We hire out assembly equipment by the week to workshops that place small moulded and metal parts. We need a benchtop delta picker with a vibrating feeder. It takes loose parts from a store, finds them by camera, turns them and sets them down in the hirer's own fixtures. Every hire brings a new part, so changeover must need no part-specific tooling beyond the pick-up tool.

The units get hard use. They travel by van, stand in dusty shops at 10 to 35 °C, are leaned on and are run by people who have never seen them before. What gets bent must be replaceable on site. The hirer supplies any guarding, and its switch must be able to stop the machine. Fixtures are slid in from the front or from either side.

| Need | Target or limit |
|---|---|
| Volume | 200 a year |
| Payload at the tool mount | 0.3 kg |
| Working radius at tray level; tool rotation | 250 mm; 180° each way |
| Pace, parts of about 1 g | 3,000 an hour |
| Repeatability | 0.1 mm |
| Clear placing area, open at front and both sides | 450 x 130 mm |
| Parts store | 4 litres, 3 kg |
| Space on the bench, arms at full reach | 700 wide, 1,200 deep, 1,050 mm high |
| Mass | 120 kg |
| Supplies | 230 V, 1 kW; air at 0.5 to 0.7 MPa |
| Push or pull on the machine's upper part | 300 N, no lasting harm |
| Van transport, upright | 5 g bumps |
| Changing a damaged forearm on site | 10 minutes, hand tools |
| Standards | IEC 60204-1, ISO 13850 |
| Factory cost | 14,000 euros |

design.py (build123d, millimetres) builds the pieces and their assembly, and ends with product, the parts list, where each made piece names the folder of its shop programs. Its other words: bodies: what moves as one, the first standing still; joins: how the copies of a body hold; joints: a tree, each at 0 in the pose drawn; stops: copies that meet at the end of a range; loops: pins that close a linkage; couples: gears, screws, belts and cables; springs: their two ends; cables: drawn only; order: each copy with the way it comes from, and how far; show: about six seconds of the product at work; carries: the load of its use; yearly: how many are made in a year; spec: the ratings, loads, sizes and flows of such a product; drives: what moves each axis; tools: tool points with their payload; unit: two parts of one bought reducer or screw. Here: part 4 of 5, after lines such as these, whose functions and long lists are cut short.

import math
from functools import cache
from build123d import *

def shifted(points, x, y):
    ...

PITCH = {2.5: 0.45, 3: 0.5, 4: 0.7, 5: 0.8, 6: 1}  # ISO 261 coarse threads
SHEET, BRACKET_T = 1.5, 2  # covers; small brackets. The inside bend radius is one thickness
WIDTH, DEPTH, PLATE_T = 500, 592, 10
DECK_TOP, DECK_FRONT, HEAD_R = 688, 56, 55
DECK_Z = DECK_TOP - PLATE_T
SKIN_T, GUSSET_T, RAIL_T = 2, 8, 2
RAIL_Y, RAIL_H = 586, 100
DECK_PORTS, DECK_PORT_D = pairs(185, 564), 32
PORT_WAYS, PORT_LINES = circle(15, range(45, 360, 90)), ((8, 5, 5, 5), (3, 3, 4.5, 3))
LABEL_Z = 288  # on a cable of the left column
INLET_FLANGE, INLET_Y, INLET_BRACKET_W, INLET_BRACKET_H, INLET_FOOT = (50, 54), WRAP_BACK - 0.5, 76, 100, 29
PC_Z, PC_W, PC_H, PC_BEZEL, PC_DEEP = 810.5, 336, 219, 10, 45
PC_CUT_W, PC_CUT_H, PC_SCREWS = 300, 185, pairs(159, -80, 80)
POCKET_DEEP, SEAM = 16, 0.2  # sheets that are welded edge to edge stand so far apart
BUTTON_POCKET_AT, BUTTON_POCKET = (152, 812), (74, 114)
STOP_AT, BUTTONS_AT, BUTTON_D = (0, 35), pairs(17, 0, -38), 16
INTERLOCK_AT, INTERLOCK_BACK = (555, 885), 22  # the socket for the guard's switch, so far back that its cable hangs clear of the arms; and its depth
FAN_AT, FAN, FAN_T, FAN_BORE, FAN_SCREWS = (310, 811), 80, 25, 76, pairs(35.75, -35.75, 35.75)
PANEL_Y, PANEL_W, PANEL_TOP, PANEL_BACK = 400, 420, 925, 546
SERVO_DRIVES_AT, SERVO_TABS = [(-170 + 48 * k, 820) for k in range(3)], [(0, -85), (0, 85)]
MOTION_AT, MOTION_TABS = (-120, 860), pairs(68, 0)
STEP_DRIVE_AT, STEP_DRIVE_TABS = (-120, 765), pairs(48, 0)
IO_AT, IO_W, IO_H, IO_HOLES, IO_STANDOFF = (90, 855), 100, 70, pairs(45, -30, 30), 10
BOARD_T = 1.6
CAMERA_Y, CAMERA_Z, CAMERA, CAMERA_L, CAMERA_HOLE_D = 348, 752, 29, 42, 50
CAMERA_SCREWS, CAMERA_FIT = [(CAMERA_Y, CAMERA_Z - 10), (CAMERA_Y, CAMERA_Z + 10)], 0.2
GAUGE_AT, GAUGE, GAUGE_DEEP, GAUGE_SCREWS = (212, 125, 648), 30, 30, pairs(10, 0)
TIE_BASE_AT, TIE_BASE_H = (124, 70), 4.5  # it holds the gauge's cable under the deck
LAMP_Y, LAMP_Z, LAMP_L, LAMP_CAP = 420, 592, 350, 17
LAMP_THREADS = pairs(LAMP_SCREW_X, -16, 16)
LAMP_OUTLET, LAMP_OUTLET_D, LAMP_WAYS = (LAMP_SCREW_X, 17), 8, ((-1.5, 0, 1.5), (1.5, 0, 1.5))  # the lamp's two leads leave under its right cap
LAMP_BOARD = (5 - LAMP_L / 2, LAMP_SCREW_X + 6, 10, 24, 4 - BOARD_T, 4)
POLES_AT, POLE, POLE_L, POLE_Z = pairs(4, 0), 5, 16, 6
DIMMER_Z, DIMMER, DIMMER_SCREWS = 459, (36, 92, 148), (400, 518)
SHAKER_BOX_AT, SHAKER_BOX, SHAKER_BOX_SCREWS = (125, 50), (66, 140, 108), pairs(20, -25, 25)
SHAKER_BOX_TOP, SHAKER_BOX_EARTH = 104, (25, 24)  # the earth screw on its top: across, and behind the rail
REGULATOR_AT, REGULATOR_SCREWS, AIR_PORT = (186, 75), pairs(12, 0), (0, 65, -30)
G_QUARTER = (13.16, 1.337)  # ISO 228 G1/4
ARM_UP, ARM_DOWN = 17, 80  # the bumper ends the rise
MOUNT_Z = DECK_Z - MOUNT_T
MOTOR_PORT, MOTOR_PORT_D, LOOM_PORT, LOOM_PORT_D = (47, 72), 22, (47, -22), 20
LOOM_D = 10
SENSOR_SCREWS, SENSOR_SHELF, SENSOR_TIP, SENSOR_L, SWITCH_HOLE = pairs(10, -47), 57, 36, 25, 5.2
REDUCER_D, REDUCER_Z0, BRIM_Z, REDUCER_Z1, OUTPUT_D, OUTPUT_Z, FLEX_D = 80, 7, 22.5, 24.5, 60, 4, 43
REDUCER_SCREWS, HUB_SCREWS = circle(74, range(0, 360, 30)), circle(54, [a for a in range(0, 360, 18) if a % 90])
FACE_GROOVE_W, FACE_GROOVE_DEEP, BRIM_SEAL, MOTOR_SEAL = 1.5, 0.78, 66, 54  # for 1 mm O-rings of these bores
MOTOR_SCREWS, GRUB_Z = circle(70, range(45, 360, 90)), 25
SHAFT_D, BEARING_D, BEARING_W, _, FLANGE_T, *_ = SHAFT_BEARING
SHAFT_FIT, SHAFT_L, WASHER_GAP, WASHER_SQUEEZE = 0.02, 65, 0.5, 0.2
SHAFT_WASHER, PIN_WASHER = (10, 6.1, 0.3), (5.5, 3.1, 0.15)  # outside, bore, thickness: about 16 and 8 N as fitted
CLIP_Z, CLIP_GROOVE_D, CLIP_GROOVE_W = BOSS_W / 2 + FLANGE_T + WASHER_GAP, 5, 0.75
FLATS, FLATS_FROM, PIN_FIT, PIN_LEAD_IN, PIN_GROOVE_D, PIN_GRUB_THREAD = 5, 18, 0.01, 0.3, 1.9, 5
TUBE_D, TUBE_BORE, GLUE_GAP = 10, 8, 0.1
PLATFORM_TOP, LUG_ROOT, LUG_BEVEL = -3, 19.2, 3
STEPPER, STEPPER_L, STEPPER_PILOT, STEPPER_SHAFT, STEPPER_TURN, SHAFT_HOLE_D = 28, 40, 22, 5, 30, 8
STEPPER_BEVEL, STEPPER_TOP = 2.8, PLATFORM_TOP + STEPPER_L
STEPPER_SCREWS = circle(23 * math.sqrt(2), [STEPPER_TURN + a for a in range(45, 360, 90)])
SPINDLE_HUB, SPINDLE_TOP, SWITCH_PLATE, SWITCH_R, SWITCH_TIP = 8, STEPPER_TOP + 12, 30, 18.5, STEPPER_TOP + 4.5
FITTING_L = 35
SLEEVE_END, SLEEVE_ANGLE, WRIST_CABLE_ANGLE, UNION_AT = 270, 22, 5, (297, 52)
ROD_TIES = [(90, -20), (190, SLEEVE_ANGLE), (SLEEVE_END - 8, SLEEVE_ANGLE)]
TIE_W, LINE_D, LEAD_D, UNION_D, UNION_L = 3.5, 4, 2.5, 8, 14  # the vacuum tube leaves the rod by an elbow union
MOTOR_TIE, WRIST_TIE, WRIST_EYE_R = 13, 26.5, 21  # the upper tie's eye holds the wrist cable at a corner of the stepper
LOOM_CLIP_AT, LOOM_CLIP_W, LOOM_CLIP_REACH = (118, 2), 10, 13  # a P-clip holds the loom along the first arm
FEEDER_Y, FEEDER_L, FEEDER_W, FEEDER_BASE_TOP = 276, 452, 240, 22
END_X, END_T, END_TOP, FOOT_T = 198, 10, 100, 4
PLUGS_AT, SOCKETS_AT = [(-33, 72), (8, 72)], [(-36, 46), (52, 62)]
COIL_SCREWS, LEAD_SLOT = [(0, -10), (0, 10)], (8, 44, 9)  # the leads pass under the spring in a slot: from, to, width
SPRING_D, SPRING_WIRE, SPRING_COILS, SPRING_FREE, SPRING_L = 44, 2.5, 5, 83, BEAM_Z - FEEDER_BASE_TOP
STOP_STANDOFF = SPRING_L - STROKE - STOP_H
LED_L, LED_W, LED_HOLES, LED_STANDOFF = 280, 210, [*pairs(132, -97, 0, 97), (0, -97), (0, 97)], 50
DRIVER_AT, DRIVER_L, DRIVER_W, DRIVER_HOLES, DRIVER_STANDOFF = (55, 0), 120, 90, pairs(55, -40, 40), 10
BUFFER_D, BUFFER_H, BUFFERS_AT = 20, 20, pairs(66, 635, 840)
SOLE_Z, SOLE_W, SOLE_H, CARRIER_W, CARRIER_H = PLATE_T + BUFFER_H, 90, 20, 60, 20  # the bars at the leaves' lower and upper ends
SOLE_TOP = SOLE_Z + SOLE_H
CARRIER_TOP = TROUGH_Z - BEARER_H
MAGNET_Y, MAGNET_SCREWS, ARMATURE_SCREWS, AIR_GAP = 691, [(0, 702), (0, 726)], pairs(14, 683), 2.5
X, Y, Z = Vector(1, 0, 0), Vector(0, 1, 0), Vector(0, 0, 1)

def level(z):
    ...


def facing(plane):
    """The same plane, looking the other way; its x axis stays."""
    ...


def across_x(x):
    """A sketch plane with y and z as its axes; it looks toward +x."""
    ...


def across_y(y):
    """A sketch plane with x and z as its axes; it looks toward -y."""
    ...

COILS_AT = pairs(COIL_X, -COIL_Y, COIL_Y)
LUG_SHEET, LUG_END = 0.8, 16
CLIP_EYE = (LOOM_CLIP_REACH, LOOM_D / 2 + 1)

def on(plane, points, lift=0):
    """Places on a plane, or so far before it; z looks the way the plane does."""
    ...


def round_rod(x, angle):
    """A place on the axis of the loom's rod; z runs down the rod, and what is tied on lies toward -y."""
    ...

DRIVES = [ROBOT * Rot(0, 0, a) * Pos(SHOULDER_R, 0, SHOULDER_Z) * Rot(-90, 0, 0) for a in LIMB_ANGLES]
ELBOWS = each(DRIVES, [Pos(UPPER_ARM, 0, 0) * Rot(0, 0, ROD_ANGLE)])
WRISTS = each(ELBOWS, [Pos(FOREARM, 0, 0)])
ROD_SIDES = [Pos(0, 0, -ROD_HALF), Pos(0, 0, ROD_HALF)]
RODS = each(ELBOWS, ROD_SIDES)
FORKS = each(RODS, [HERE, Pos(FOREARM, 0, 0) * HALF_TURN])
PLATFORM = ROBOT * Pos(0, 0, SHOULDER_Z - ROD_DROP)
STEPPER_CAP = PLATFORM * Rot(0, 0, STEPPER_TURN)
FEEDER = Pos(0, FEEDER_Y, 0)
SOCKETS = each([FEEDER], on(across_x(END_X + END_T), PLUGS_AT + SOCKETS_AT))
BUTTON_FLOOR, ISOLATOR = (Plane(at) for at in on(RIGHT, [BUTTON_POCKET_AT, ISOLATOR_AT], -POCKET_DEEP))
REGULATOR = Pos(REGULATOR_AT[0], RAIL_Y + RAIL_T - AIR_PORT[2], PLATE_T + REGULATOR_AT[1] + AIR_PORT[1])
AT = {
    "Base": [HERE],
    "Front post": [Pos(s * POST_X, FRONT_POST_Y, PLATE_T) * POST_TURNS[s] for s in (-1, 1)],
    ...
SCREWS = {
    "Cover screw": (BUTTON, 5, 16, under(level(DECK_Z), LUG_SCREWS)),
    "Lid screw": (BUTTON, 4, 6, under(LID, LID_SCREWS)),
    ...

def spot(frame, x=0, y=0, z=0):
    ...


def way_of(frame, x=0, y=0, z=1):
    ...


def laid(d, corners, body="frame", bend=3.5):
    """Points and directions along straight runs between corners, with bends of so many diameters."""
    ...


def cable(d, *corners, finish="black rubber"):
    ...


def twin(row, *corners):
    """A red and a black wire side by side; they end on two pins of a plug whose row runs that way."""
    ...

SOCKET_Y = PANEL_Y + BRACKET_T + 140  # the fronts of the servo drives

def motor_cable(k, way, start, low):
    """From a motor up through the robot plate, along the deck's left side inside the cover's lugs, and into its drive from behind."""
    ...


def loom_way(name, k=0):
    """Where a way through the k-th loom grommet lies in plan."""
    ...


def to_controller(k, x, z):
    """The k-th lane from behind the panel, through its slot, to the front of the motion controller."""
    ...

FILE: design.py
def home_cable(k):
    tail, port = spot(DRIVES[k], 0, -SENSOR_TIP - SENSOR_L), loom_way("switch", k)
    x, z = MOTION_AT[0] + 40 - 12 * k, 835 - 5 * k
    return cable(2.5, tail, tail + Z * 10, (*port, MOUNT_Z - 9), (*port, z), (x, 300, z), (x, PANEL_Y - 40, z))


def in_port(side, k, *heights):
    """Points on the k-th way through the left (0) or the right (1) deck port."""
    return [(*shifted(PORT_WAYS, *DECK_PORTS[side])[k], z) for z in heights]


def up_the_column(k, top):
    """The k-th lane along the floor, up the left rear post and through the deck."""
    (x, y, _), = in_port(0, k, 0)
    return [(-90, 540 - 9 * k, 15), (x, 540 - 9 * k, 15), *in_port(0, k, 130, LABEL_Z, top)]


PLUG_END, PLUG_LOOP = END_X + END_T + 41, 272


def feeder_cable(k, top, *ending):
    y, z, lane = FEEDER_Y + PLUGS_AT[k][0], PLUGS_AT[k][1], 231 + 6 * k
    return cable(5, (PLUG_END, y, z), (PLUG_LOOP, y, z), (PLUG_LOOP, y, 36), (lane, y, 36), (lane, 405, 36 + 8 * k), (175 - 8 * k, 405, 36 + 8 * k), (130 - 8 * k, 531 - 9 * k, 15), *up_the_column(k + 1, top), *ending)


def in_feeder(*corners):
    return [spot(FEEDER, *c) for c in corners]


DRIVER_TOP = FEEDER_BASE_TOP + DRIVER_STANDOFF + BOARD_T
# Where the plugs stand on the driver board and on the output board
COIL_PLUGS, LIGHT_PLUG, LED_PLUG = [(-28, -37), (22, -37), (-28, 37), (22, 37)], (-52, 14), (-131, 14)
SOCKET_PLUGS = {"supply": (52, -14), "bus": (52, 6), "trigger": (52, -28), "bus out": (52, 26)}
OUTPUT_PLUGS = {"supply": (0, -27), "pc": (-31, 27), "logic": (-42, 0), "camera": (-28, -27), "fan": (31, 27), "beacon": (10, 27), "valves": (28, -27), "brakes": (-10, 27), "buttons": (42, 0)}

def coil_lead(k):
    (x, y), (u, v) = COILS_AT[k], shifted(COIL_PLUGS, *DRIVER_AT)[k]
    side = math.copysign(1, x)
    down, up, low = x - side * (LEAD_SLOT[0] + 6), x - side * (LEAD_SLOT[1] - 7), FEEDER_BASE_TOP - 7
    return twin(X, *in_feeder((down, y, FEEDER_BASE_TOP), (down, y, low), (up, y, low), (up, y, 56), (u, 1.6 * v, 56), (u, v, 56), (u, v, DRIVER_TOP)))


def socket_lead(k, plug):
    """The first two pass over the guide leaf, the others under it; the last goes round its post."""
    (y, z), (u, v), high = (PLUGS_AT + SOCKETS_AT)[k], shifted([plug], *DRIVER_AT)[0], 60 if k < 2 else 48
    between = [(154, y, z), (130, v, high)] if k < 3 else [(184, y, z), (184, v, high)]
    return cable(4, *in_feeder((END_X, y, z), *between, (u, v, high), (u, v, DRIVER_TOP)))


def from_board(plug, out=340):
    x, z = shifted([OUTPUT_PLUGS[plug]], *IO_AT)[0]
    return (x, PANEL_Y - IO_STANDOFF - BOARD_T, z), (x, out, z)


def lug(k, out):
    """The end of an earth lug, and a point so far beyond."""
    return [spot(AT["Earth lug"][k], 0, LUG_END + y, 2.2) for y in (0, out)]


def earth_wire(k, x, *corners, out=20):
    """From the k-th lug to its own terminal on the strip."""
    return cable(3, *lug(k, out), *corners, (x, 478, 722), (x, 452, 722), finish=EARTH)


def button_pin(k):
    """The last stretch to the k-th pair of pins of the output board's button plug."""
    u, v = shifted([OUTPUT_PLUGS["buttons"]], IO_AT[0], IO_AT[1] + 7.5 - 5 * k)[0]
    return (u, 350, v), (u, PANEL_Y - IO_STANDOFF - BOARD_T, v)


def button_lead(k, *ending):
    (y, z), x = shifted(BUTTONS_AT, *BUTTON_POCKET_AT)[k], 186 - 5 * k
    return twin(Z, (WIDTH / 2 - POCKET_DEEP - 28, y, z), (x, y, z), (x, y + 12, z + 9), *(ending or [(x, 280, button_pin(k)[0][2]), *button_pin(k)]))


def dimmer_run(k):
    """From the top of the k-th pole of the lamp's terminal to the dimmer's output."""
    top = spot(AT["Terminal pole"][k], 0, POLE_L / 2, POLE_Z)
    return [top, top + Z * 10, top + (14, 6, 26), Vector(top.X + 14, 470, top.Z + 26), Vector(top.X + 14, 470, DIMMER_Z + DIMMER[2] / 2)]


def lamp_run(k):
    """From the bottom of that pole, through the lamp's grommet, to its board."""
    end, x, y, low = spot(AT["Terminal pole"][k], 0, -POLE_L / 2, POLE_Z), LAMP_OUTLET[0] + LAMP_WAYS[k][0], LAMP_Y + LAMP_OUTLET[1], LAMP_Z - 30
    return [end, (end.X, end.Y, low), (x, y, low), (x, y, LAMP_Z + LAMP_BOARD[4])]


def carried(body, frame, *stations):
    """Places and directions, given in a frame that moves with a body."""
    return [[body, spot(frame, *at), way_of(frame, *way).normalized()] for at, way in stations]


def down_rod(x, angle, r=(TUBE_D + LOOM_D) / 2):
    return carried("rod 1", round_rod(x, angle), ((0, -r, 0), Z))


# The loom is held by a tie on each side of its grommet, by the clip on the arm and by three ties on the rod, where its sleeve ends.
# Between these it has one free loop for the shoulder and one for the elbow, each as long as its joint's whole range needs
LOOM_AT = loom_way("loom")
LOOM = [*laid(LOOM_D, [(STEP_DRIVE_AT[0], PANEL_Y - 26, 765), (STEP_DRIVE_AT[0], 310, 765), (100, 215, 765), (*LOOM_AT, 765), (*LOOM_AT, MOUNT_Z - 4)], bend=3),
        *carried("frame", DRIVES[0], ((-1, -25, -21), (0.05, 1, 0.05))),
        *carried("arm 1", DRIVES[0], ((23, 14, -15), (0.9, 0.35, 0.1)), ((69, 6, -12), (0.9, -0.45, 0))),
        *carried("arm 1", AT["Loom clip"][0], *[((side * LOOM_CLIP_W / 2, *CLIP_EYE), X) for side in (-1, 1)]),
        *carried("arm 1", DRIVES[0], ((176, -20, -12), (0.9, -0.1, -0.1))),
        *carried("elbow 1", ELBOWS[0], ((-8, -16, -31), (0.55, -0.6, -0.5))),
        *carried("rod 1", RODS[0], ((42, -21, -14), (0.9, 0.55, 0.2))),
        *down_rod(*ROD_TIES[0]), *down_rod(140, 0, 11.5), *down_rod(*ROD_TIES[1]), *down_rod(*ROD_TIES[2]), *down_rod(SLEEVE_END, SLEEVE_ANGLE)]
# Only two thin lines cross the wrist. The wrist cable loops round the outside of the rod, and reaches the stepper through the gap between two limbs;
# the vacuum tube arches inside the rods, and comes down on the nozzle's axis
WRIST_EYE = STEPPER_CAP * Rot(0, 0, -45) * Pos(WRIST_EYE_R, 0, WRIST_TIE + TIE_W / 2)
PLUG_Y, PLUG_Z = 18.5, STEPPER_TOP - 3.5
WRIST_CABLE = [*down_rod(SLEEVE_END, WRIST_CABLE_ANGLE), *carried("rod 1", RODS[0], ((345, 12, -30), (0.95, 0.3, 0))),
               *carried("platform", WRIST_EYE, ((0, -TIE_W / 2, 0), Y), ((0, TIE_W / 2, 0), Y)),
               *carried("platform", STEPPER_CAP, ((WRIST_EYE_R, 0, 30), (0, 1, 0.2)), ((15, 15, 33), (-1, 0.9, 0.1)), ((6, PLUG_Y, PLUG_Z), -X))]
SWITCH_LEAD = carried("platform", STEPPER_CAP, ((-SWITCH_R, 0, SWITCH_TIP - SENSOR_L), -Z), ((-18, 9, 6), (0.3, 1, -0.25)), ((-10, 16, 5), (1, 0.1, 0)),
                      *[((0, (STEPPER + LEAD_D) / 2, z), Z) for z in (MOTOR_TIE + 1, MOTOR_TIE + TIE_W)], ((0, PLUG_Y, STEPPER_TOP - 6), Z))
VACUUM_LOOP = [*carried("rod 1", AT["Tube elbow"][0], ((0, 0, UNION_L), Z)), *carried("rod 1", RODS[0], ((278, 53, 40), (-0.2, 0.9, 0.35))),
               *carried("platform", PLATFORM, ((2, 7, 125), (-0.35, -0.35, -0.85))), *carried("platform", AT["Rotary fitting"][0], ((0, 0, FITTING_L + 5), -Z), ((0, 0, FITTING_L), -Z))]
MARKERS = [Plane((251, FEEDER_Y + PLUGS_AT[0][0], 36), x_dir=-Z, z_dir=X).location, Plane((PLUG_LOOP - 5.1, FEEDER_Y + PLUGS_AT[1][0], PLUGS_AT[1][1] - 5.1), x_dir=(-1, 0, -1), z_dir=(1, 0, -1)).location]

AIR_RUN = [spot(REGULATOR, 0, -16, 0), spot(REGULATOR, 0, -73, 0), Vector(186, 545, 95), Vector(140, 545, 50), Vector(120, 544, 46), Vector(60, 541, 34)]
TUBE_TIE = Plane(AIR_RUN[-2], z_dir=AIR_RUN[-1] - AIR_RUN[-2]).location
LABEL = Pos(*in_port(0, 2, LABEL_Z)[0])
SLEEVES = [Plane((a + b) / 2, z_dir=b - a).location for _, a, b, *_ in map(dimmer_run, (0, 1))]


def tether(k):
    """The cord that keeps a dust cap with its socket."""
    at = SOCKETS[2 + k]
    return {"d": 1.5, "finish": "black rubber", "through": [["frame", spot(at, 0, -9.5, 1.5), -Z], ["frame", spot(at, 0, -19, 9), X], ["frame", spot(at, 0, -11.5, 14), Z]]}


# Supply rails
#   230 V AC, 1 kW: fused mains inlet, isolator, 10 A breaker; from there to the 24 V supply, and through both contactors in series to the drive terminals,
#     which feed the three servo drives (1.6 A each, 5 A peak) and the hopper controller (0.5 A) by three-core cables.
#   24 V DC, 10 A from the power supply, by the fused terminal strip: lamp 0.5 A, safety relay with the contactors' coils 0.4 A, network switch 0.1 A,
#     output board 2.9 A (PC 1.5, brakes 0.8, motion controller 0.3, camera 0.1, fan, valves and beacon 0.2).
#   24 V DC, switched, 5 A: from the strip through the third pole of both contactors to the drive terminals, which feed the feeder (4 A) and the stepper drive (1 A).
#   Earth: inlet, its own stud on the fixed bracket, second stud, terminal strip; from there one wire each to panel, cover, both lids, deck, 24 V supply, drive terminals, hopper controller and vibrator.
#   Air, 0.6 MPa: shut-off and dump valve, filter regulator, 8 mm tube, ejector with its two valves; vacuum to the gauge, and to the rotary fitting.
# Each shoulder motor and its brake: a 4 + 2 core cable from its servo drive; its encoder: a second cable.
# Bar lamp: a red and a black wire from the strip to the dimmer's underside; two wires from the dimmer's top to the two poles of the terminal, which take the lamp's own two leads.
# Feeder: its four round sockets are alike, so they share one order of poles and a plug in the wrong one does no harm: 1 is 24 V (supply or trigger), 2 is 0 V, 3 and 4 are RS-485 A and B.
#   Each socket and plug has only its own poles wired
# Motion controller: EtherCAT to the drives, step and direction to the stepper drive, RS-485 to the feeder's driver board, which drives coils and backlight, and a run signal to the hopper controller.
#   Its inputs: four home switches, vacuum switch, three buttons and the safety relay's signal contact. Its outputs switch brakes, valves and beacon by the output board.
# Stop circuit, two channels: the stop button's two contacts open the safety relay. It drops both contactors, so that all six drives lose their supply, opens both STO inputs of each servo drive,
#   and cuts the brakes' 24 V, so that they set. Only the yellow button resets it, through the mirror contacts of both contactors. The cell has no guard; the two contacts of the hirer's guard switch
#   are plugged in at the head's right side (poles 1 and 2, 3 and 4), in series with those of the stop button.
# What the cover carries is plugged in once the cover is down: PC, buttons, beacon and fan through the top lid, the isolator and the guard's socket through the rear lid.
BLUE, EARTH, SUPPLY, SAFETY, GAUGE_X = "#1f4fd8 plastic", "#7fb52a plastic", "grey plastic", "#f0c419 plastic", GAUGE_AT[0]
CABLES = [
    # motors, encoders, home switches, nozzle axis
    *[motor_cable(k, "power", [(-44, MOTOR_PORT[1])], low) for k, low in enumerate((719, 727, 704))],
    *[motor_cable(k, "encoder", [(-37, 114), (-53, 114), (-53, MOTOR_PORT[1])], low) for k, low in enumerate((735, 741, 711))],
    *[home_cable(k) for k in range(3)],
    {"d": LOOM_D, "finish": "black fabric", "through": LOOM},
    {"d": LINE_D, "finish": "black fabric", "through": WRIST_CABLE},
    {"d": LEAD_D, "finish": "black rubber", "through": SWITCH_LEAD},
    cable(2.5, (*LOOM_AT, 730), (15, 165, 790), (-104, 290, 860), (-104, PANEL_Y - 40, 860)),
    # air and vacuum
    {"d": LINE_D, "finish": "clear", "through": [*down_rod(SLEEVE_END, 2 * SLEEVE_ANGLE - WRIST_CABLE_ANGLE), *carried("rod 1", AT["Tube elbow"][0], ((-UNION_L, 0, 0), X))]},
    {"d": LINE_D, "finish": "clear", "through": VACUUM_LOOP},
    cable(8, *AIR_RUN, *up_the_column(0, 720), (40, 569, 720), (95, 538, 703), (217, 538, 703), (217, 372, 703), (217, 315, 712), (140, 315, 712), (110, 375, 712), (110, 375, 759), finish=BLUE),
    cable(4, (85, 350, 775), (85, 300, 775), (80, 190, 790), (50, 125, 780), (*loom_way("gauge tube"), 720), (*loom_way("gauge tube"), 648), (72, 120, 648), (150, 125, 662), (180, 131, 648), (GAUGE_X - 4.5, 131, 648), finish="grey plastic"),
    cable(4, (105, 350, 775), (105, 290, 775), (110, 230, 740), (62, 165, 725), (*LOOM_AT, 700), finish="clear"),
    # mains
    cable(6, (120, INLET_Y - 40, 733), (120, 526, 733), (200, 492, 733), (200, 492, 793)),
    cable(6, (200, 492, 835), (200, 492, 924), (-15, 445, 924), (-15, 445, 892)),
    cable(4, (-15, 420, 892), (-15, 420, 910), (20, 420, 910), (20, 420, 879)),
    cable(4, (-15, 474, 832), (-15, 548, 832), (108, 548, 832), (108, 522, 832)),
    cable(5, (47, 442, 821), (47, 442, 769)),
    cable(4, (16, 436, 711), (16, 436, 696), (-14, 436, 696), (-14, 436, 716)),
    *[cable(4, (-35 + 6 * k, 452, 757), (-35 + 6 * k, 584 - 6 * k, 757), (-35 + 6 * k, 584 - 6 * k, 866), (x, 584 - 6 * k, 866), (x, SOCKET_Y, 866)) for k, (x, _) in enumerate(SERVO_DRIVES_AT)],
    cable(5, (104, RAIL_Y + RAIL_T, 135), (104, 566, 135), (60, 513, 15), *up_the_column(3, 708), (-32, 550, 708), (-32, 500, 724), (-32, 452, 724)),
    cable(5, spot(AT["Controller socket"][0], z=14), spot(AT["Controller socket"][0], z=34), (66, 665, 80), (58, 712, 90), (30, 712, 90)),
    # earth
    cable(3, (126, INLET_Y - 40, 750), (126, 538, 750), (148, 538, 750), *lug(5, 12)[::-1], finish=EARTH), earth_wire(4, 90, (92, 515, 745), out=12),
    earth_wire(0, 146, (146, 527, 708), out=11), earth_wire(1, 114, (215, 580, 805), (215, 565, 770), (215, 500, 712), (114, 496, 712)),
    earth_wire(2, 138, (175, 578, 915), (90, 578, 915), (90, 572, 865), (200, 560, 865), (200, 540, 750), (138, 505, 745)),  # with slack to lay the lid on the head
    earth_wire(6, 74, (74, 530, 697)),
    earth_wire(3, 82, (-20, 150, 915), (-60, 130, 880), (-60, 260, 870), (31, 290, 789), (31, 510, 789), (82, 510, 740)),  # with slack to lay the lid aside
    earth_wire(7, 122, (72, 672, 62), (72, 704, 45), (162, 704, 45), (162, 704, 195), (170, 590, 195), *in_port(1, 1, 215, 713), (122, 530, 713)),
    earth_wire(8, 130, (190, 580, 178), *in_port(1, 0, 215, 722), (170, 520, 722), (130, 512, 722), out=14),
    cable(3, (66, 452, 722), (66, 480, 722), (-6, 480, 722), (-6, 452, 722), finish=EARTH),
    cable(3, (98, 522, 832), (98, 536, 832), (98, 536, 785), (98, 478, 722), (98, 452, 722), finish=EARTH),  # the 24 V supply's earth terminal
    # 24 V
    cable(5, (146, 522, 832), (146, 542, 832), (146, 542, 790), (146, 480, 757), (146, 452, 757), finish=SUPPLY),
    cable(4, (67, 425, 764), (67, 425, 800.5), finish=SUPPLY),
    cable(4, (150, 425, 750), (217, 425, 750), (217, 300, 750), (175, 300, 745), (175, 320, 745), finish=SUPPLY),
    cable(5, *from_board("supply"), (37, 340, 789), (37, 490, 789), (76, 490, 757), (76, 452, 757), finish=SUPPLY),
    cable(4, *from_board("pc"), (59, DECK_FRONT + PC_DEEP, 882)),
    cable(5, *from_board("logic"), (-66, 340, 855), (-66, 360, 855)),
    cable(4, *from_board("camera", 358), (-7, 355, 812), (-7, 355, CAMERA_Z + CAMERA_L / 2), finish=SUPPLY),
    *twin(-X, *from_board("fan"), (236, 340, 882), (236, 340, 851)),
    *twin(-X, *from_board("beacon"), (100, 150, 901), (220, 150, 901)),
    cable(4, *from_board("valves", 335), (118, 335, 783), (118, 350, 783)),
    *[cable(4, (x + 6, SOCKET_Y, z), (x + 6, 560, z), (x + 42, 560, z), (x + 42, SOCKET_Y, z)) for x, _ in SERVO_DRIVES_AT[:2] for z in (838, 852, 886)],  # EtherCAT, STO and brakes, from drive to drive
    *[wire for k in (0, 2, 3) for wire in button_lead(k)],
    *twin(X, (104, 452, 740), (104, 500, 740), (110, 525, 722), *in_port(1, 2, 722, 320), (196, 510, 320), (202, 445, 352), (196, 430, 372), (196, 430, DIMMER_Z - DIMMER[2] / 2)),
    *[cable(1.5, *dimmer_run(k), finish=colour) for k, colour in enumerate(("black plastic", "red plastic"))], *[cable(1.5, *lamp_run(k)) for k in (0, 1)],
    # switched 24 V
    cable(4, (64, 452, 748), (64, 474, 748), (46, 482, 775), (46, 482, 834), (46, 464, 834), finish=SUPPLY),
    cable(4, (47, 428, 821), (47, 428, 769), finish=SUPPLY),
    cable(4, (16, 416, 711), (16, 416, 696), (-14, 416, 696), (-14, 416, 716), finish=SUPPLY),
    cable(4, (-26, 425, 764), (-26, 425, 789), (-26, 352, 789), (-90, 352, 780), (-90, 374, 780), finish=SUPPLY),
    feeder_cable(0, 733, (-18, 569, 733), (-18, 500, 738), (-18, 452, 738)),
    # stop circuit: stop button, from there to the guard's socket and back to the relay, reset button, coil and mirror contact of each contactor, STO, brakes in and out, signal contact
    cable(5, spot(AT["Stop"][0], z=-32), (160, 152, 847), (160, 300, 930), (67, 380, 930), (67, 428, 930), (67, 428, 899.5), finish=SAFETY),
    cable(3, spot(AT["Stop"][0], 4.8, z=-32), (190, 156.8, 847), (190, 215, 905), (215, 260, 905), (215, 552, 885), spot(AT["Interlock socket"][0], -3, z=-INTERLOCK_BACK), finish=SAFETY),
    cable(3, spot(AT["Interlock socket"][0], 3, z=-INTERLOCK_BACK), (190, 558, 885), (62, 552, 866), (62, 516, 866), finish=SAFETY),
    *button_lead(1, (181, 200, 915), (175, 310, 930), (86, 390, 930), (76, 415, 930), (76, 415, 899.5)),
    cable(3, (60, 415, 899.5), (60, 415, 912), (38, 415, 912), (38, 415, 879), finish=SAFETY),
    cable(3, (60, 414, 800.5), (60, 414, 790), (46, 414, 780), (46, 414, 769), finish=SAFETY),
    cable(4, (67, 516, 852), (67, 560, 852), (-66, 560, 852), (-66, SOCKET_Y, 852), finish=SAFETY),
    cable(4, *from_board("brakes", 350), (50, 350, 915), (50, 375, 930), (56, 445, 930), (60, 455, 915), (60, 455, 899.5)),
    cable(4, (70, 490, 899.5), (70, 490, 918), (70, 565, 918), (-66, 565, 918), (-66, 565, 886), (-66, SOCKET_Y, 886)),
    *twin(Z, (74, 445, 899.5), (74, 445, 916), (84, 432, 930), (152, 385, 930), (152, 362, 900), (152, 350, button_pin(1)[0][2]), *button_pin(1)),
    # data
    cable(4, (175, 320, 758), (175, 290, 758), (130, 250, 800), (-40, 240, 812), (-168, 270, 885), (-168, PANEL_Y - 40, 885)),
    feeder_cable(1, 720, (10, 559, 720), (10, 550, 789), *to_controller(0, -150, 878)),
    cable(3, (146, RAIL_Y + RAIL_T, 135), (146, 570, 135), (165, 545, 175), *in_port(1, 3, 215, 800), (150, 570, 800), (17, 570, 800), *to_controller(1, -132, 855)),
    cable(3, (-150, PANEL_Y - 40, 830), (-150, 340, 830), (-150, 340, 780), (-150, PANEL_Y - 26, 780)),
    cable(3, (205, 110, 663), (205, 110, 674), (165, TIE_BASE_AT[1], DECK_Z - TIE_BASE_H), (105, TIE_BASE_AT[1], DECK_Z - TIE_BASE_H), (95, 62, 656), (70, 110, 655),
          (66, 158, 655), (*loom_way("gauge cable"), 652), (*loom_way("gauge cable"), 845), (-116, 300, 845), (-116, PANEL_Y - 40, 845)),
    cable(4, (0, 342, CAMERA_Z + CAMERA_L / 2), (0, 342, 808), (60, 300, 808), (175, 290, 796), (175, 320, 796)),
    cable(4, (140, DECK_FRONT + PC_DEEP, 771), (140, 230, 771), (182, 280, 775), (182, 320, 775)),
    cable(4, (-70, 360, 885), (-70, 330, 885), (-19, 330, 789), (-19, 562, 789), (-74, 562, 815), (-74, SOCKET_Y, 815)),
    # inside the feeder, and the cords of its dust caps
    *[wire for k in range(4) for wire in coil_lead(k)], *[socket_lead(k, plug) for k, plug in enumerate(SOCKET_PLUGS.values())],
    *twin(Y, *in_feeder(*[(DRIVER_AT[0] + LIGHT_PLUG[0], LIGHT_PLUG[1], z) for z in (DRIVER_TOP, 56)], *[(-150, LED_PLUG[1], z) for z in (56, 92)], (*LED_PLUG, 92), (*LED_PLUG, FEEDER_BASE_TOP + LED_STANDOFF + BOARD_T))),
    tether(0), tether(1),
]

# ================================================================ the product
COUNT = {name: len(places) for name, places in AT.items()} | {name: len(s[3]) for name, s in SCREWS.items()}


def n(name, first=None, count=1):
    """The names of all copies of a piece, or of so many from the first (counted from 0)."""
    return [f"{name}-{k + 1}" for k in (range(COUNT.get(name, 1)) if first is None else range(first, first + count))]


def share(name, k, parts=3):
    """The k-th equal share of a piece's copies."""
    size = COUNT[name] // parts
    return n(name, k * size, size)


def put(copies, way=Z, travel=60):
    return {"put": copies, "from": way, "travel": travel}


def drive_in(name, first=0, count=None):
    """Steps that drive these screws, one step for each direction."""
    _, _, length, places = SCREWS[name]
    steps = {}
    for k in range(first, first + (count or len(places))):
        way = way_of(places[k])
        steps.setdefault(tuple(round(v, 3) + 0.0 for v in way), put([], way, length + 8))["put"] += n(name, k)
    return list(steps.values())


def reach_in(name, out, onward):
    """Screws in a corner: each comes by the moves that onward gives for its side, then along its axis."""
    return [{"put": n(name, k), "path": [way_of(at) * out, *onward(math.copysign(1, at.position.X))]} for k, at in enumerate(SCREWS[name][3])]


def drive_share(name, k, parts=3):
    size = COUNT[name] // parts
    return drive_in(name, k * size, size)


def aside(name, steps, way=Z, travel=60):
    return [{"group": name, "steps": steps}, put(["@" + name], way, travel)]


def tapped_list(d, plane, points, depth, pitch=None, male=False):
    return [{"male": male, "d": d, "pitch": pitch or PITCH[d], "from": spot(at), "to": spot(at, z=-depth)} for at in on(plane, points)]


def axial(d, z0, z1, pitch=None, male=True):
    return tapped_list(d, level(z0), [(0, 0)], z0 - z1, pitch, male)


def made(folder, material, finish, **more):
    return {"folder": folder, "material": material, "finish": finish, **more}


def bought(name, finish, grams, material="steel", **more):
    return {"bought": name, "finish": finish, "material": material, "grams": grams, **more}


STEEL, SHEET_STEEL, ALU, ALU_SHEET, STAINLESS = "mild steel S235", "steel DC01", "aluminium 6061-T6", "aluminium 5052-H32", "stainless steel 304"
GREY, WHITE, BLACK, DARK = "#7b8499 paint", "#efeeea paint", "#15171b paint", "#34373d paint"
RED_ANODISED, BLACK_ANODISED, GREY_ANODISED = (f"{colour} anodised aluminium" for colour in ("#c8102e", "#15171b", "#34373d"))
REDUCER = "strain wave reducer size 17, hat type, 30:1, with Oldham coupling and crossed roller bearing"
SERVO = "AC servo motor 230 V 200 W, 60 flange, 0.64 N m, 24 V brake, 17-bit absolute encoder, with shaft seal"
STEPPER_NAME = "hollow-shaft stepper motor 28 x 40, 24 V 1 A, 0.09 N m"
VOICE_COIL = "voice coil motor 36 x 77, 24 V 0.9 A, 27 ohm, 16.7 N/A, 10 mm stroke, 1.5 radial air gap, with centring spigots"
PC_NAME, LAMP_NAME, GAUGE_NAME = "touch panel PC 12 inch, 24 V 35 W", "LED bar lamp 24 V 12 W", "digital vacuum switch 24 V"
TERMINAL_NAME, DIMMER_NAME = "terminal block 24 V, two insulated poles, with screw feet", "lighting controller 24 V 2 A"
KNOB_NAME, CONTROLLER_NAME = "star knob 22 with M5 x 8 stud", "vibrator controller 230 V 1 A, 30 to 120 Hz"
STOP_NAME, BEACON_NAME, ISOLATOR_NAME = "emergency stop button 16 mm, two NC contacts", "beacon buzzer 22 mm, 24 V", "rotary handle 22 mm, red on yellow"
MAGNET_NAME, FITTING_NAME, FLANGED = "vibrator electromagnet 230 V 40 VA, with armature", "rotary push-in fitting M5, 4 mm tube", "flanged ball bearing F686ZZ 6 x 13 x 5"
BUTTON_NAME, SMALL_FLANGED, REGULATOR_NAME = "push button 16 mm, 24 V", "flanged ball bearing F683ZZ 3 x 7 x 3", "air filter regulator G1/4, 0.7 MPa, with gauge, drain and bracket"

PIECES = {
    "Base": made("base", STEEL, GREY), "Deck": made("deck", STEEL, GREY),
    "Front post": made("front_post", STEEL, GREY), "Rear post": made("rear_post", STEEL, GREY), "Tie": made("tie", STEEL, GREY),
    "Side skin": made("side_skin", STEEL, GREY), "Gusset": made("gusset", STEEL, GREY), "Rear rail": made("rear_rail", STEEL, GREY),
    "Head wrap": made("head_wrap", SHEET_STEEL, WHITE), "Head top": made("head_top", SHEET_STEEL, WHITE), "Rear lid": made("rear_lid", SHEET_STEEL, WHITE),
    "Top lid": made("top_lid", SHEET_STEEL, WHITE),
    "Button pocket": made("button_pocket", SHEET_STEEL, WHITE), "Isolator pocket": made("isolator_pocket", SHEET_STEEL, WHITE), "Cover lug": made("cover_lug", STEEL, WHITE),
    "Electrical panel": made("electrical_panel", "galvanised steel DX51D", "zinc steel"), "Inlet bracket": made("inlet_bracket", "galvanised steel DX51D", "zinc steel"),
    "Camera bracket": made("camera_bracket", ALU, "aluminium"), "Gauge bracket": made("gauge_bracket", STAINLESS, "stainless steel"),
    "Lamp bracket": made("lamp_bracket", SHEET_STEEL, BLACK), "Sensor bracket": made("sensor_bracket", SHEET_STEEL, "blackened steel"),
    "Robot plate": made("robot_plate", ALU, BLACK_ANODISED), "Drive bracket": made("drive_bracket", ALU, GREY_ANODISED), "Motor adapter": made("motor_adapter", ALU, GREY_ANODISED),
    "Upper arm": made("upper_arm", ALU, RED_ANODISED), "Cross shaft": made("cross_shaft", "stainless steel 303", "stainless steel"),
    "Fork": made("fork", ALU, RED_ANODISED), "Platform": made("platform", ALU, RED_ANODISED), "Nozzle holder": made("nozzle_holder", ALU, BLACK_ANODISED),
    "Switch plate": made("switch_plate", ALU_SHEET, BLACK_ANODISED), "Home flag": made("home_flag", ALU, BLACK_ANODISED),
    "Feeder base": made("feeder_base", ALU, "aluminium"), "Socket end": made("socket_end", ALU, RED_ANODISED), "Blind end": made("blind_end", ALU, RED_ANODISED),
    "Feeder cover": made("feeder_cover", ALU_SHEET, BLACK_ANODISED), "Top plate": made("top_plate", ALU, BLACK_ANODISED), "Coil beam": made("coil_beam", ALU, "aluminium"),
    "Tray spring": made("tray_spring", "spring steel", "steel"), "Tray floor": made("tray_floor", "acetal (POM)", "white plastic"), "Tray rim": made("tray_rim", ALU, BLACK_ANODISED),
    "Guide leaf": made("guide_leaf", "spring steel", "blackened steel"), "Guide post": made("guide_post", ALU, "aluminium"), "Guide clamp": made("guide_clamp", STAINLESS, "stainless steel"),
    "Front strip": made("front_strip", ALU_SHEET, BLACK_ANODISED), "Rear guard": made("rear_guard", ALU_SHEET, BLACK_ANODISED), "Left guard": made("left_guard", ALU_SHEET, BLACK_ANODISED),
    "LED board": made("led_board", "FR4", "white plastic"), "Driver board": made("driver_board", "FR4", "green plastic"), "Output board": made("output_board", "FR4", "green plastic"),
    "Trough": made("trough", STAINLESS, "stainless steel"), "Gate bar": made("gate_bar", STAINLESS, "stainless steel"), "Gate": made("gate", STAINLESS, "stainless steel"),
    "Counterweight": made("counterweight", STEEL, "zinc steel"), "Carrier": made("carrier", ALU, "aluminium"), "Bearer": made("bearer", ALU, "aluminium"),
    "Vibrator foot": made("vibrator_foot", ALU, "aluminium"), "Left cheek": made("left_cheek", ALU_SHEET, "aluminium"), "Right cheek": made("right_cheek", ALU_SHEET, "aluminium"),
    "Leaf spring": made("leaf_spring", "spring steel", "blackened steel"), "Leaf clamp": made("leaf_clamp", STAINLESS, "stainless steel"),

    "Reducer ring": bought(REDUCER, "steel", 190, threads=tapped_list(3, level(BRIM_Z), REDUCER_SCREWS, 7)),
    "Crossed rollers": bought(REDUCER, "steel", 15), "Flexspline": bought(REDUCER, "steel", 35),
    "Circular spline": bought(REDUCER, "steel", 150, threads=tapped_list(3, level(OUTPUT_Z), HUB_SCREWS, -7)),
    "Wave generator": bought(REDUCER, "steel", 42), "Oldham disc": bought(REDUCER, "steel", 7),
    "Wave hub": bought(REDUCER, "steel", 36, threads=tapped_list(4, across_x(-12), [(0, GRUB_Z)], -5)),
    "Motor housing": bought(SERVO, DARK, 260, "aluminium"), "Motor stator": bought(SERVO, "copper", 290), "Motor rotor": bought(SERVO, "steel", 220),
    "Motor front bearing": bought(SERVO, "steel", 45), "Motor rear bearing": bought(SERVO, "steel", 19), "Motor brake": bought(SERVO, "blackened steel", 190),
    "Motor encoder": bought(SERVO, "green plastic", 30), "Motor cap": bought(SERVO, DARK, 50, "aluminium"), "Motor cap screw": bought(SERVO, "stainless steel", 0.2),
    "Motor shaft seal": bought(SERVO, "black rubber", 1, "rubber NBR"),
    "Adapter seal": {"bought": "ORING 59x1.5"}, "Hub seal": {"bought": "ORING 45x1"}, "Brim seal": {"bought": f"ORING {BRIM_SEAL}x1"}, "Motor seal": {"bought": f"ORING {MOTOR_SEAL}x1"},
    "Bumper": bought("polyurethane cap 13 x 24 for an 8 mm pin", "#e9e4cf plastic", 2.5, "TPU"), "Stop pin": bought("hardened dowel pin ISO 8734 8 x 35", "steel", 13.7),
    "Home switch": bought("inductive proximity switch M5, 24 V, 1.5 mm on all metals", "blackened steel", 3, threads=axial(5, SENSOR_L, 0, 0.5)),
    "Switch nut": {"bought": "ISO4035 M5x0.5"},
    "Bearing outer": bought(FLANGED, "steel", 2), "Bearing inner": bought(FLANGED, "steel", 1),
    "Fork bearing outer": bought(SMALL_FLANGED, "steel", 0.35), "Fork bearing inner": bought(SMALL_FLANGED, "steel", 0.18),
    **{name: bought(f"bowed spring washer {bore} x {d} x {t}, {WASHER_GAP + WASHER_SQUEEZE:g} high", "stainless steel", grams, "spring steel", flexible=True)
       for name, (d, bore, t), grams in (("Shaft washer", SHAFT_WASHER, 0.12), ("Pin washer", PIN_WASHER, 0.02))},
    "E-clip": {"bought": f"DIN6799 {CLIP_GROOVE_D}"}, "Pin clip": {"bought": f"DIN6799 {PIN_GROOVE_D}"}, "Fork pin": bought("hardened and ground hinge pin 3 g6, with head and groove", "steel", 1.1),
    "Camera dowel": {"bought": "ISO2338 4x16"}, "Camera diamond pin": bought("diamond locating pin 4 x 16, with collar", "steel", 1.7), "Plate diamond pin": bought("diamond locating pin 6 x 20, with collar", "steel", 4.2),
    "Plate dowel": {"bought": "ISO2338 6x20"}, "Bracket dowel": {"bought": "ISO2338 4x16"}, "Tie pin": bought("hardened dowel pin ISO 8734 4 x 28", "steel", 2.7),
    "Carbon tube": bought("carbon fibre tube 10 x 8 x 360", "#1d1e21 plastic", 16, "carbon fibre"),
    "Stepper stator": bought(STEPPER_NAME, "steel", 85), "Stepper cap": bought(STEPPER_NAME, BLACK, 16, "aluminium", threads=tapped_list(2.5, level(STEPPER_TOP), STEPPER_SCREWS, 4.5)),
    "Stepper flange": bought(STEPPER_NAME, BLACK, 14, "aluminium", threads=tapped_list(2.5, level(PLATFORM_TOP), STEPPER_SCREWS, -3.5)),
    "Stepper rotor": bought(STEPPER_NAME, "steel", 35, threads=axial(5, SPINDLE_TOP, SPINDLE_TOP - 5, male=False)),
    "Rotary fitting": bought(FITTING_NAME, "white plastic", 10, "acetal (POM)", threads=axial(5, 0, -4)), "Fitting collet": bought(FITTING_NAME, "#2f7fd6 plastic", 0.5, "acetal (POM)"),
    "Nozzle": bought("sprung vacuum pick nozzle M5", "blackened steel", 2, threads=axial(5, 0, 4)),
    "Coil field": bought(VOICE_COIL, "steel", 300, threads=tapped_list(4, level(0), COIL_SCREWS, -7)),
    "Coil bobbin": bought(VOICE_COIL, "copper", 70, "aluminium", threads=tapped_list(4, level(SPRING_L), COIL_SCREWS, 8)),
    "Round socket": bought("round panel socket M16, 4 poles, 5 A, keyed", "chrome", 14, "brass", threads=axial(16, 0, -END_T, 1) + axial(16, 3, 11, 1)),
    "Round plug": bought("round cable plug M16, 4 poles, 5 A, keyed", "chrome", 25, "brass", threads=axial(16, 3, 11, 1, False)),
    "Socket cap": bought("screwed dust cap M16", "black plastic", 4, "PA6", threads=axial(16, 3, 11, 1, False)),
    "Cable marker": bought("cable flag marker", "#f5e11b plastic", 1, "PVC"), "Cable label": bought("cable flag label", "white plastic", 0.3, "PVC"),
    "LED standoff": bought("hexagon standoff M3 x 50, male and female", "brass", 9, "brass", threads=axial(3, 0, -5) + axial(3, LED_STANDOFF, LED_STANDOFF - 6, male=False)),
    "Stop standoff": bought("hexagon standoff M4 x 60, male and female", "zinc steel", 19, threads=axial(4, 0, -5) + axial(4, STOP_STANDOFF, STOP_STANDOFF - 6, male=False)),
    "Tray stop": bought("rubber stop buffer 10 x 12, M4 stud, 70 Shore A", "black rubber", 2.5, "rubber NR", threads=axial(4, 0, -5)),
    **{name: bought("hexagon standoff M3 x 10, male and female", "brass", 2, "brass", threads=axial(3, 0, -5) + axial(3, 10, 4, male=False)) for name in ("Driver standoff", "Output standoff")},
    "Workpiece": bought("moulded connector pin, the work", "black plastic", 0.1, "PA6", prop=True),
    "Magnet": bought(MAGNET_NAME, BLACK, 800, threads=tapped_list(5, level(SOLE_TOP), MAGNET_SCREWS, -12)),
    "Armature": bought(MAGNET_NAME, "zinc steel", 260, threads=tapped_list(4, level(CARRIER_TOP - CARRIER_H), ARMATURE_SCREWS, 11)),
    "Hopper buffer": bought("rubber-metal buffer 20 x 20, M6 stud and M6 thread, 40 Shore A, 40 N/mm", "black rubber", 18, "rubber NR",
                            threads=axial(6, 0, -9) + axial(6, BUFFER_H, BUFFER_H - 7, male=False)),
    "Star knob": bought(KNOB_NAME, "black plastic", 2, "PA6"), "Knob stud": bought(KNOB_NAME, "stainless steel", 7, threads=axial(5, 0, -8)),
    "PC case": bought(PC_NAME, "#777b84 paint", 1700, "aluminium", threads=tapped_list(4, level(0), PC_SCREWS, -7.5)),
    "PC glass": bought(PC_NAME, "#0c0d12 plastic", 90, "glass"), "PC display": bought(PC_NAME, "#142a8c plastic", 400, "glass"),
    "Stop body": bought(STOP_NAME, "dark grey plastic", 14, "PA6", threads=axial(16, 0, -12, 1)), "Stop head": bought(STOP_NAME, "#d8141c plastic", 5, "PA6"),
    "Button body": bought(BUTTON_NAME, "dark grey plastic", 9, "PA6", threads=axial(16, 0, -12, 1)),
    **{f"{colour} button": bought(BUTTON_NAME, finish, 1, "PC")
       for colour, finish in (("Green", "#0f9d6c plastic"), ("Yellow", "#d9a514 plastic"), ("Red", "#b3121a plastic"), ("Silver", "chrome"))},
    "Button nut": bought("panel nut M16 x 1", "zinc steel", 3, threads=axial(16, 0, 3, 1, False)),
    "Beacon body": bought(BEACON_NAME, "aluminium", 25, "aluminium", threads=axial(22, 0, -12, 1)), "Beacon lens": bought(BEACON_NAME, "#f7b93e plastic", 4, "PC"),
    "Beacon nut": bought("panel nut M22 x 1", "zinc steel", 5, threads=axial(22, 0, 3, 1, False)),
    "Interlock socket": bought("panel socket M12, 4 poles, A-coded, with M16 x 1.5 barrel", "chrome", 20, "brass", threads=axial(16, 0, -12, 1.5)),
    "Interlock nut": bought("panel nut M16 x 1.5", "zinc steel", 3, threads=axial(16, 0, 3, 1.5, False)),
    "Isolator plate": bought(ISOLATOR_NAME, "#f0c419 plastic", 10, "PA6", threads=axial(22, 0, -10, 1)), "Isolator knob": bought(ISOLATOR_NAME, "#d8141c plastic", 15, "PA6"),
    "Isolator switch": bought("isolator switch 230 V 20 A, two poles", "dark grey plastic", 90, "PA6-GF30 V0", threads=axial(22, -SHEET, -SHEET - 10, 1, False)),
    "Fan": bought("fan 80 x 25, 24 V 2 W", "black plastic", 80, "PBT-GF30"),
    "Fan filter": bought("fan filter guard 80", "black plastic", 25, "ABS", threads=tapped_list(4, level(0), FAN_SCREWS, -9.5)), "Filter mat": bought("fan filter guard 80", "white fabric", 1, "foam"),
    "Mains inlet": bought("IEC C14 mains inlet with fuse, filter and shrouded terminals, 230 V 10 A", "black plastic", 70, "PA6-GF30 V0"),
    "Inlet nut": {"bought": "ISO4032 M3"}, "Clinch nut": {"bought": "CLINCH M4"}, "Top nut": {"bought": "CLINCH M4"}, "Panel nut": {"bought": "CLINCH M4"}, "Standoff nut": {"bought": "CLINCH M3"},
    "Earth stud": {"bought": "STUD M4x12"}, "Earth nut": {"bought": "ISO4032 M4"}, "Toothed washer": bought("toothed lock washer DIN 6798 A 4.3", "zinc steel", 0.2),
    **{name: bought("cable tie 3.5", "black plastic", 0.5, "PA6") for name in ("Motor tie", "Rod tie", "Elbow tie", "Loom tie", "Tube tie")}, "Tie base": bought("self-adhesive cable tie base 20, with its tie", "white plastic", 1, "PA6"),
    "Wrist tie": bought("double-loop cable tie 3.5", "black plastic", 0.6, "PA6"), "Loom clip": bought("nylon P-clip 9.5, for M3", "black plastic", 0.7, "PA6"),
    "Tube elbow": bought("push-in elbow union for 4 mm tube", "black plastic", 1.5, "PBT-GF30"),
    "Earth lug": bought("crimp ring lug M4", "tin", 1, "copper"), "Cable holder": bought("cable holder 26, for two M3", "black plastic", 3, "PA6"),
    **{f"{name} grommet": bought(kind, "black rubber", 5, "rubber NBR") for name, kind in (
        ("Loom", "split cable grommet 20, four ways"), ("Motor", "split cable grommet 22, two ways"), ("Deck", "split cable grommet 32, ways 8, 5, 5 and 5"),
        ("Lead", "split cable grommet 32, four ways of 3"), ("Slot", "oblong cable grommet 74 x 20"))},
    "Servo drive": bought("AC servo drive 230 V 200 W, EtherCAT, two STO inputs, 1.6 A, 5 A peak", "dark grey plastic", 750, "aluminium"),
    "DIN rail": bought("top-hat rail 35 x 7.5 x 200", "zinc steel", 70),

    "Breaker": bought("circuit breaker 230 V 10 A, two poles, rail clip", "white plastic", 200, "PA6-GF30 V0"),
    "Contactor": bought("contactor 230 V 9 A, three poles and a mirror contact, 24 V coil, rail clip", "grey plastic", 230, "PA6-GF30 V0"),
    "Safety relay": bought("two-channel safety relay 24 V, monitored reset, four safety contacts and a signal contact, rail clip", "#f0c419 plastic", 190, "PA6-GF30 V0"),
    "Power supply": bought("power supply 230 V to 24 V 10 A, rail clip", "aluminium", 1000, "aluminium"),
    "Terminal strip": bought("fused terminal strip 24 V and earth, 16 ways, rail clip", "grey plastic", 150, "PA6-GF30 V0"),
    "Drive terminals": bought("shrouded terminal strip 230 V, 24 V and earth, 8 ways on three levels, rail clip", "grey plastic", 110, "PA6-GF30 V0"),
    "Network switch": bought("Ethernet switch 5 ports, 24 V 3 W, wall tabs", "dark grey plastic", 200, "aluminium"),
    "Motion controller": bought("EtherCAT motion controller 24 V 7 W, 16 inputs, 8 outputs, step and RS-485 ports", "dark grey plastic", 400, "aluminium"),
    "Stepper drive": bought("stepper drive 24 V 2 A", "black plastic", 100, "aluminium"),
    "Vacuum ejector": bought("vacuum ejector with filter, silencer, supply and release valves 24 V 1 W", "white plastic", 120, "aluminium"),
    "Air regulator": bought(REGULATOR_NAME, "grey plastic", 250, "aluminium",
                            threads=tapped_list(4, across_y(AIR_PORT[2]), shifted(REGULATOR_SCREWS, 0, -AIR_PORT[1]), 6) + tapped_list(G_QUARTER[0], across_y(20), [(0, 0)], -10, G_QUARTER[1])),
    "Regulator bowl": bought(REGULATOR_NAME, "clear", 20, "PC"),
    "Camera": bought("GigE camera 12 megapixels, 24 V 3 W, C mount", BLACK, 90, "aluminium",
                     threads=axial(25.4, -CAMERA_L / 2, 5 - CAMERA_L / 2, 0.794, False) + tapped_list(3, across_x(CAMERA / 2), shifted(CAMERA_SCREWS, -CAMERA_Y, -CAMERA_Z), 5)),
    "Lens": bought("C-mount lens 8 mm", BLACK, 60, "aluminium", threads=axial(25.4, 0, 4, 0.794)), "Lens glass": bought("C-mount lens 8 mm", "clear", 20, "glass"),
    "Vacuum gauge": bought(GAUGE_NAME, "white plastic", 40, "PBT-GF30", threads=tapped_list(3, level(0), GAUGE_SCREWS, -6)), "Gauge window": bought(GAUGE_NAME, "#3a2530 plastic", 1, "PC"),
    "Lamp housing": bought(LAMP_NAME, BLACK, 380, "aluminium", threads=tapped_list(4, across_y(0), LAMP_THREADS, 8)),
    "Lamp diffuser": bought(LAMP_NAME, "#d9dde2 plastic", 70, "PC"), "Lamp board": bought(LAMP_NAME, "white plastic", 15, "FR4"), "Lamp grommet": bought(LAMP_NAME, "black rubber", 0.5, "rubber NBR"),
    "Lamp terminal": bought(TERMINAL_NAME, "dark grey plastic", 4, "PA6"), "Terminal pole": bought(TERMINAL_NAME, "tin", 3, "brass"),
    "Wire sleeve": bought("wire marker sleeve 3 x 12", "white plastic", 0.1, "PVC"),
    "Lamp dimmer": bought(DIMMER_NAME, "#22252c paint", 380, "aluminium"), "Dimmer lid screw": bought(DIMMER_NAME, "stainless steel", 0.2),
    "Controller socket": bought(CONTROLLER_NAME, "chrome", 8, "brass"),
    "Hopper controller": bought(CONTROLLER_NAME, BLACK, 600, "aluminium",
                                threads=tapped_list(4, level(0), SHAKER_BOX_SCREWS, 8) + tapped_list(4, facing(across_y(SHAKER_BOX_TOP)), [SHAKER_BOX_EARTH], 8)),
    "Air inlet": bought("hand shut-off and dump valve G1/4, push-in for 8 mm tube", "grey plastic", 35, "PBT-GF30", threads=axial(G_QUARTER[0], 0, -9, G_QUARTER[1])),
    **{name: {"bought": f"{standard} M{d}x{length}", "finish": "blackened steel" if name == "Clip screw" else "stainless steel"} for name, (standard, d, length, _) in SCREWS.items()},
}

MOTOR_PARTS = ["Motor housing", "Motor stator", "Motor shaft seal", "Motor front bearing", "Motor rear bearing", "Motor brake", "Motor encoder", "Motor cap", "Motor rotor"]
WAVE_PARTS = ["Wave generator", "Oldham disc", "Wave hub"]


def of(k, *names):
    return [f"{name}-{k + 1}" for name in names]


def fork_on(pin):
    """The fork that swings on a pin; the first six pins are the elbows'."""
    return 2 * (pin % 6) + pin // 6


def eyes(fork):
    return 2 * fork, 2 * fork + 1


def cross_parts(j):
    """What turns with the j-th cross shaft."""
    pairs_of = ("Bearing inner", "Shaft washer", "E-clip", "Fork pin", "Pin washer", "Pin clip", "Pin set screw")
    return [*of(j, "Cross shaft"), *[c for name in pairs_of for c in n(name, 2 * j, 2)], *[f"Fork bearing inner-{b + 1}" for i in (2 * j, 2 * j + 1) for b in eyes(fork_on(i))]]


BODIES = {"frame": n("Base")}
JOINTS, LOOPS, JOINS = [], [], []


def hinge(name, parent, child, frame, axis=(0, 0, 1), **more):
    JOINTS.append({"name": name, "type": "hinge", "on": parent, "moves": child, "at": frame.position, "axis": way_of(frame, *axis), **more})


for k in range(3):
    limb = k + 1
    BODIES[f"arm {limb}"] = of(k, "Upper arm", "Circular spline", "Crossed rollers", "Hub seal") + share("Hub screw", k) + n("Bearing outer", 2 * k, 2)
    BODIES[f"rotor {limb}"] = of(k, "Motor rotor", *WAVE_PARTS, "Wave set screw")
    BODIES[f"elbow {limb}"], BODIES[f"wrist {limb}"] = cross_parts(k), cross_parts(k + 3)
    hinge(f"shoulder {limb}", "frame", f"arm {limb}", DRIVES[k], range=[-ARM_UP, ARM_DOWN])
    hinge(f"rotor {limb}", "frame", f"rotor {limb}", DRIVES[k])
    hinge(f"elbow {limb}", f"arm {limb}", f"elbow {limb}", ELBOWS[k])
    for r in (2 * k, 2 * k + 1):
        BODIES[f"rod {r + 1}"] = of(r, "Carbon tube") + n("Fork", 2 * r, 2) + n("Fork bearing outer", 4 * r, 4)
        hinge(f"swing {r + 1}", f"elbow {limb}", f"rod {r + 1}", RODS[r], (0, 1, 0))
        JOINS += [[f"Fork-{f + 1}", f"Carbon tube-{r + 1}", "glue"] for f in (2 * r, 2 * r + 1)]
    hinge(f"wrist pin {limb}", f"rod {2 * k + 1}", f"wrist {limb}", WRISTS[k] * ROD_SIDES[0], (0, 1, 0))
    LOOPS.append({"between": [f"rod {2 * k + 2}", f"wrist {limb}"], "at": spot(WRISTS[k] * ROD_SIDES[1]), "axis": way_of(WRISTS[k], 0, 1, 0)})
    if k:
        LOOPS += [{"between": [f"wrist {limb}", "platform"], "at": spot(WRISTS[k], z=side * (CLIP_Z - BEARING_W / 2)), "axis": way_of(WRISTS[k])} for side in (-1, 1)]
    JOINS += [[pin, f"Drive bracket-{limb}", "press"] for pin in share("Bracket dowel", k) + of(k, "Tie pin", "Stop pin")] + [[*of(k, "Bumper", "Stop pin"), "glue"]]
for j in range(6):
    for i in (2 * j, 2 * j + 1):
        JOINS += [[f"Bearing outer-{i + 1}", f"Upper arm-{j + 1}" if j < 3 else "Platform-1", "press"], [f"Bearing inner-{i + 1}", f"Cross shaft-{j + 1}", "glue"]]
JOINS += [[f"Fork bearing outer-{b + 1}", f"Fork-{f + 1}", "press"] for f in range(len(FORKS)) for b in eyes(f)]
BODIES["arm 1"] += of(0, "Loom clip", "Clip screw")
BODIES["rod 1"] += n("Rod tie") + of(0, "Tube elbow", "Elbow tie")
JOINS += [["Motor tie-1", "Stepper stator-1", "tie"], ["Wrist tie-1", "Stepper cap-1", "tie"], ["Elbow tie-1", "Tube elbow-1", "tie"], *[[tie, "Carbon tube-1", "tie"] for tie in n("Rod tie") + n("Elbow tie")]]
BODIES["platform"] = [*of(0, "Platform", "Stepper flange", "Stepper stator", "Stepper cap", "Motor tie", "Wrist tie", "Switch plate"), *n("Stepper screw"), *n("Switch plate screw"),
                      *n("Home switch", 3), *n("Switch nut", 6, 2), *n("Bearing outer", 6, 6)]
BODIES["spindle"] = of(0, "Stepper rotor", "Rotary fitting", "Fitting collet", "Nozzle holder", "Holder set screw", "Nozzle", "Home flag", "Flag screw", "Flag set screw")
BODIES["tray"] = [*of(0, "Top plate", "Tray floor", "Tray rim", "Front strip", "Rear guard", "Left guard"), *n("Coil beam", 0, 2), *n("Coil bobbin", 0, 4),
                  *[c for name in ("Bobbin screw", "Beam screw", "Rim screw", "Strip screw", "Guard screw", "Hanger screw", "Workpiece") for c in n(name)],
                  *[c for name in ("Guide post", "Guide clamp", "Guide screw") for c in share(name, 1, 2)]]
BODIES["hopper"] = [*of(0, "Carrier", "Armature", "Trough", "Gate bar"), *n("Armature screw"), *n("Bearer"), *n("Bearer screw"), *n("Trough screw"), *n("Star knob"), *n("Knob stud", 0, 2),
                    "Leaf clamp-2", "Leaf clamp-4", *n("Leaf screw", 2, 2), *n("Leaf screw", 6, 2)]
BODIES["gate"], BODIES["isolator"] = n("Gate"), n("Isolator knob")
hinge("isolator", "frame", "isolator", ISOLATOR.location, range=[0, 90], holds_by=["Isolator knob-1", "Isolator plate-1"])
hinge("wrist 1", "wrist 1", "platform", WRISTS[0])
hinge("nozzle", "platform", "spindle", PLATFORM, range=[-180, 180])
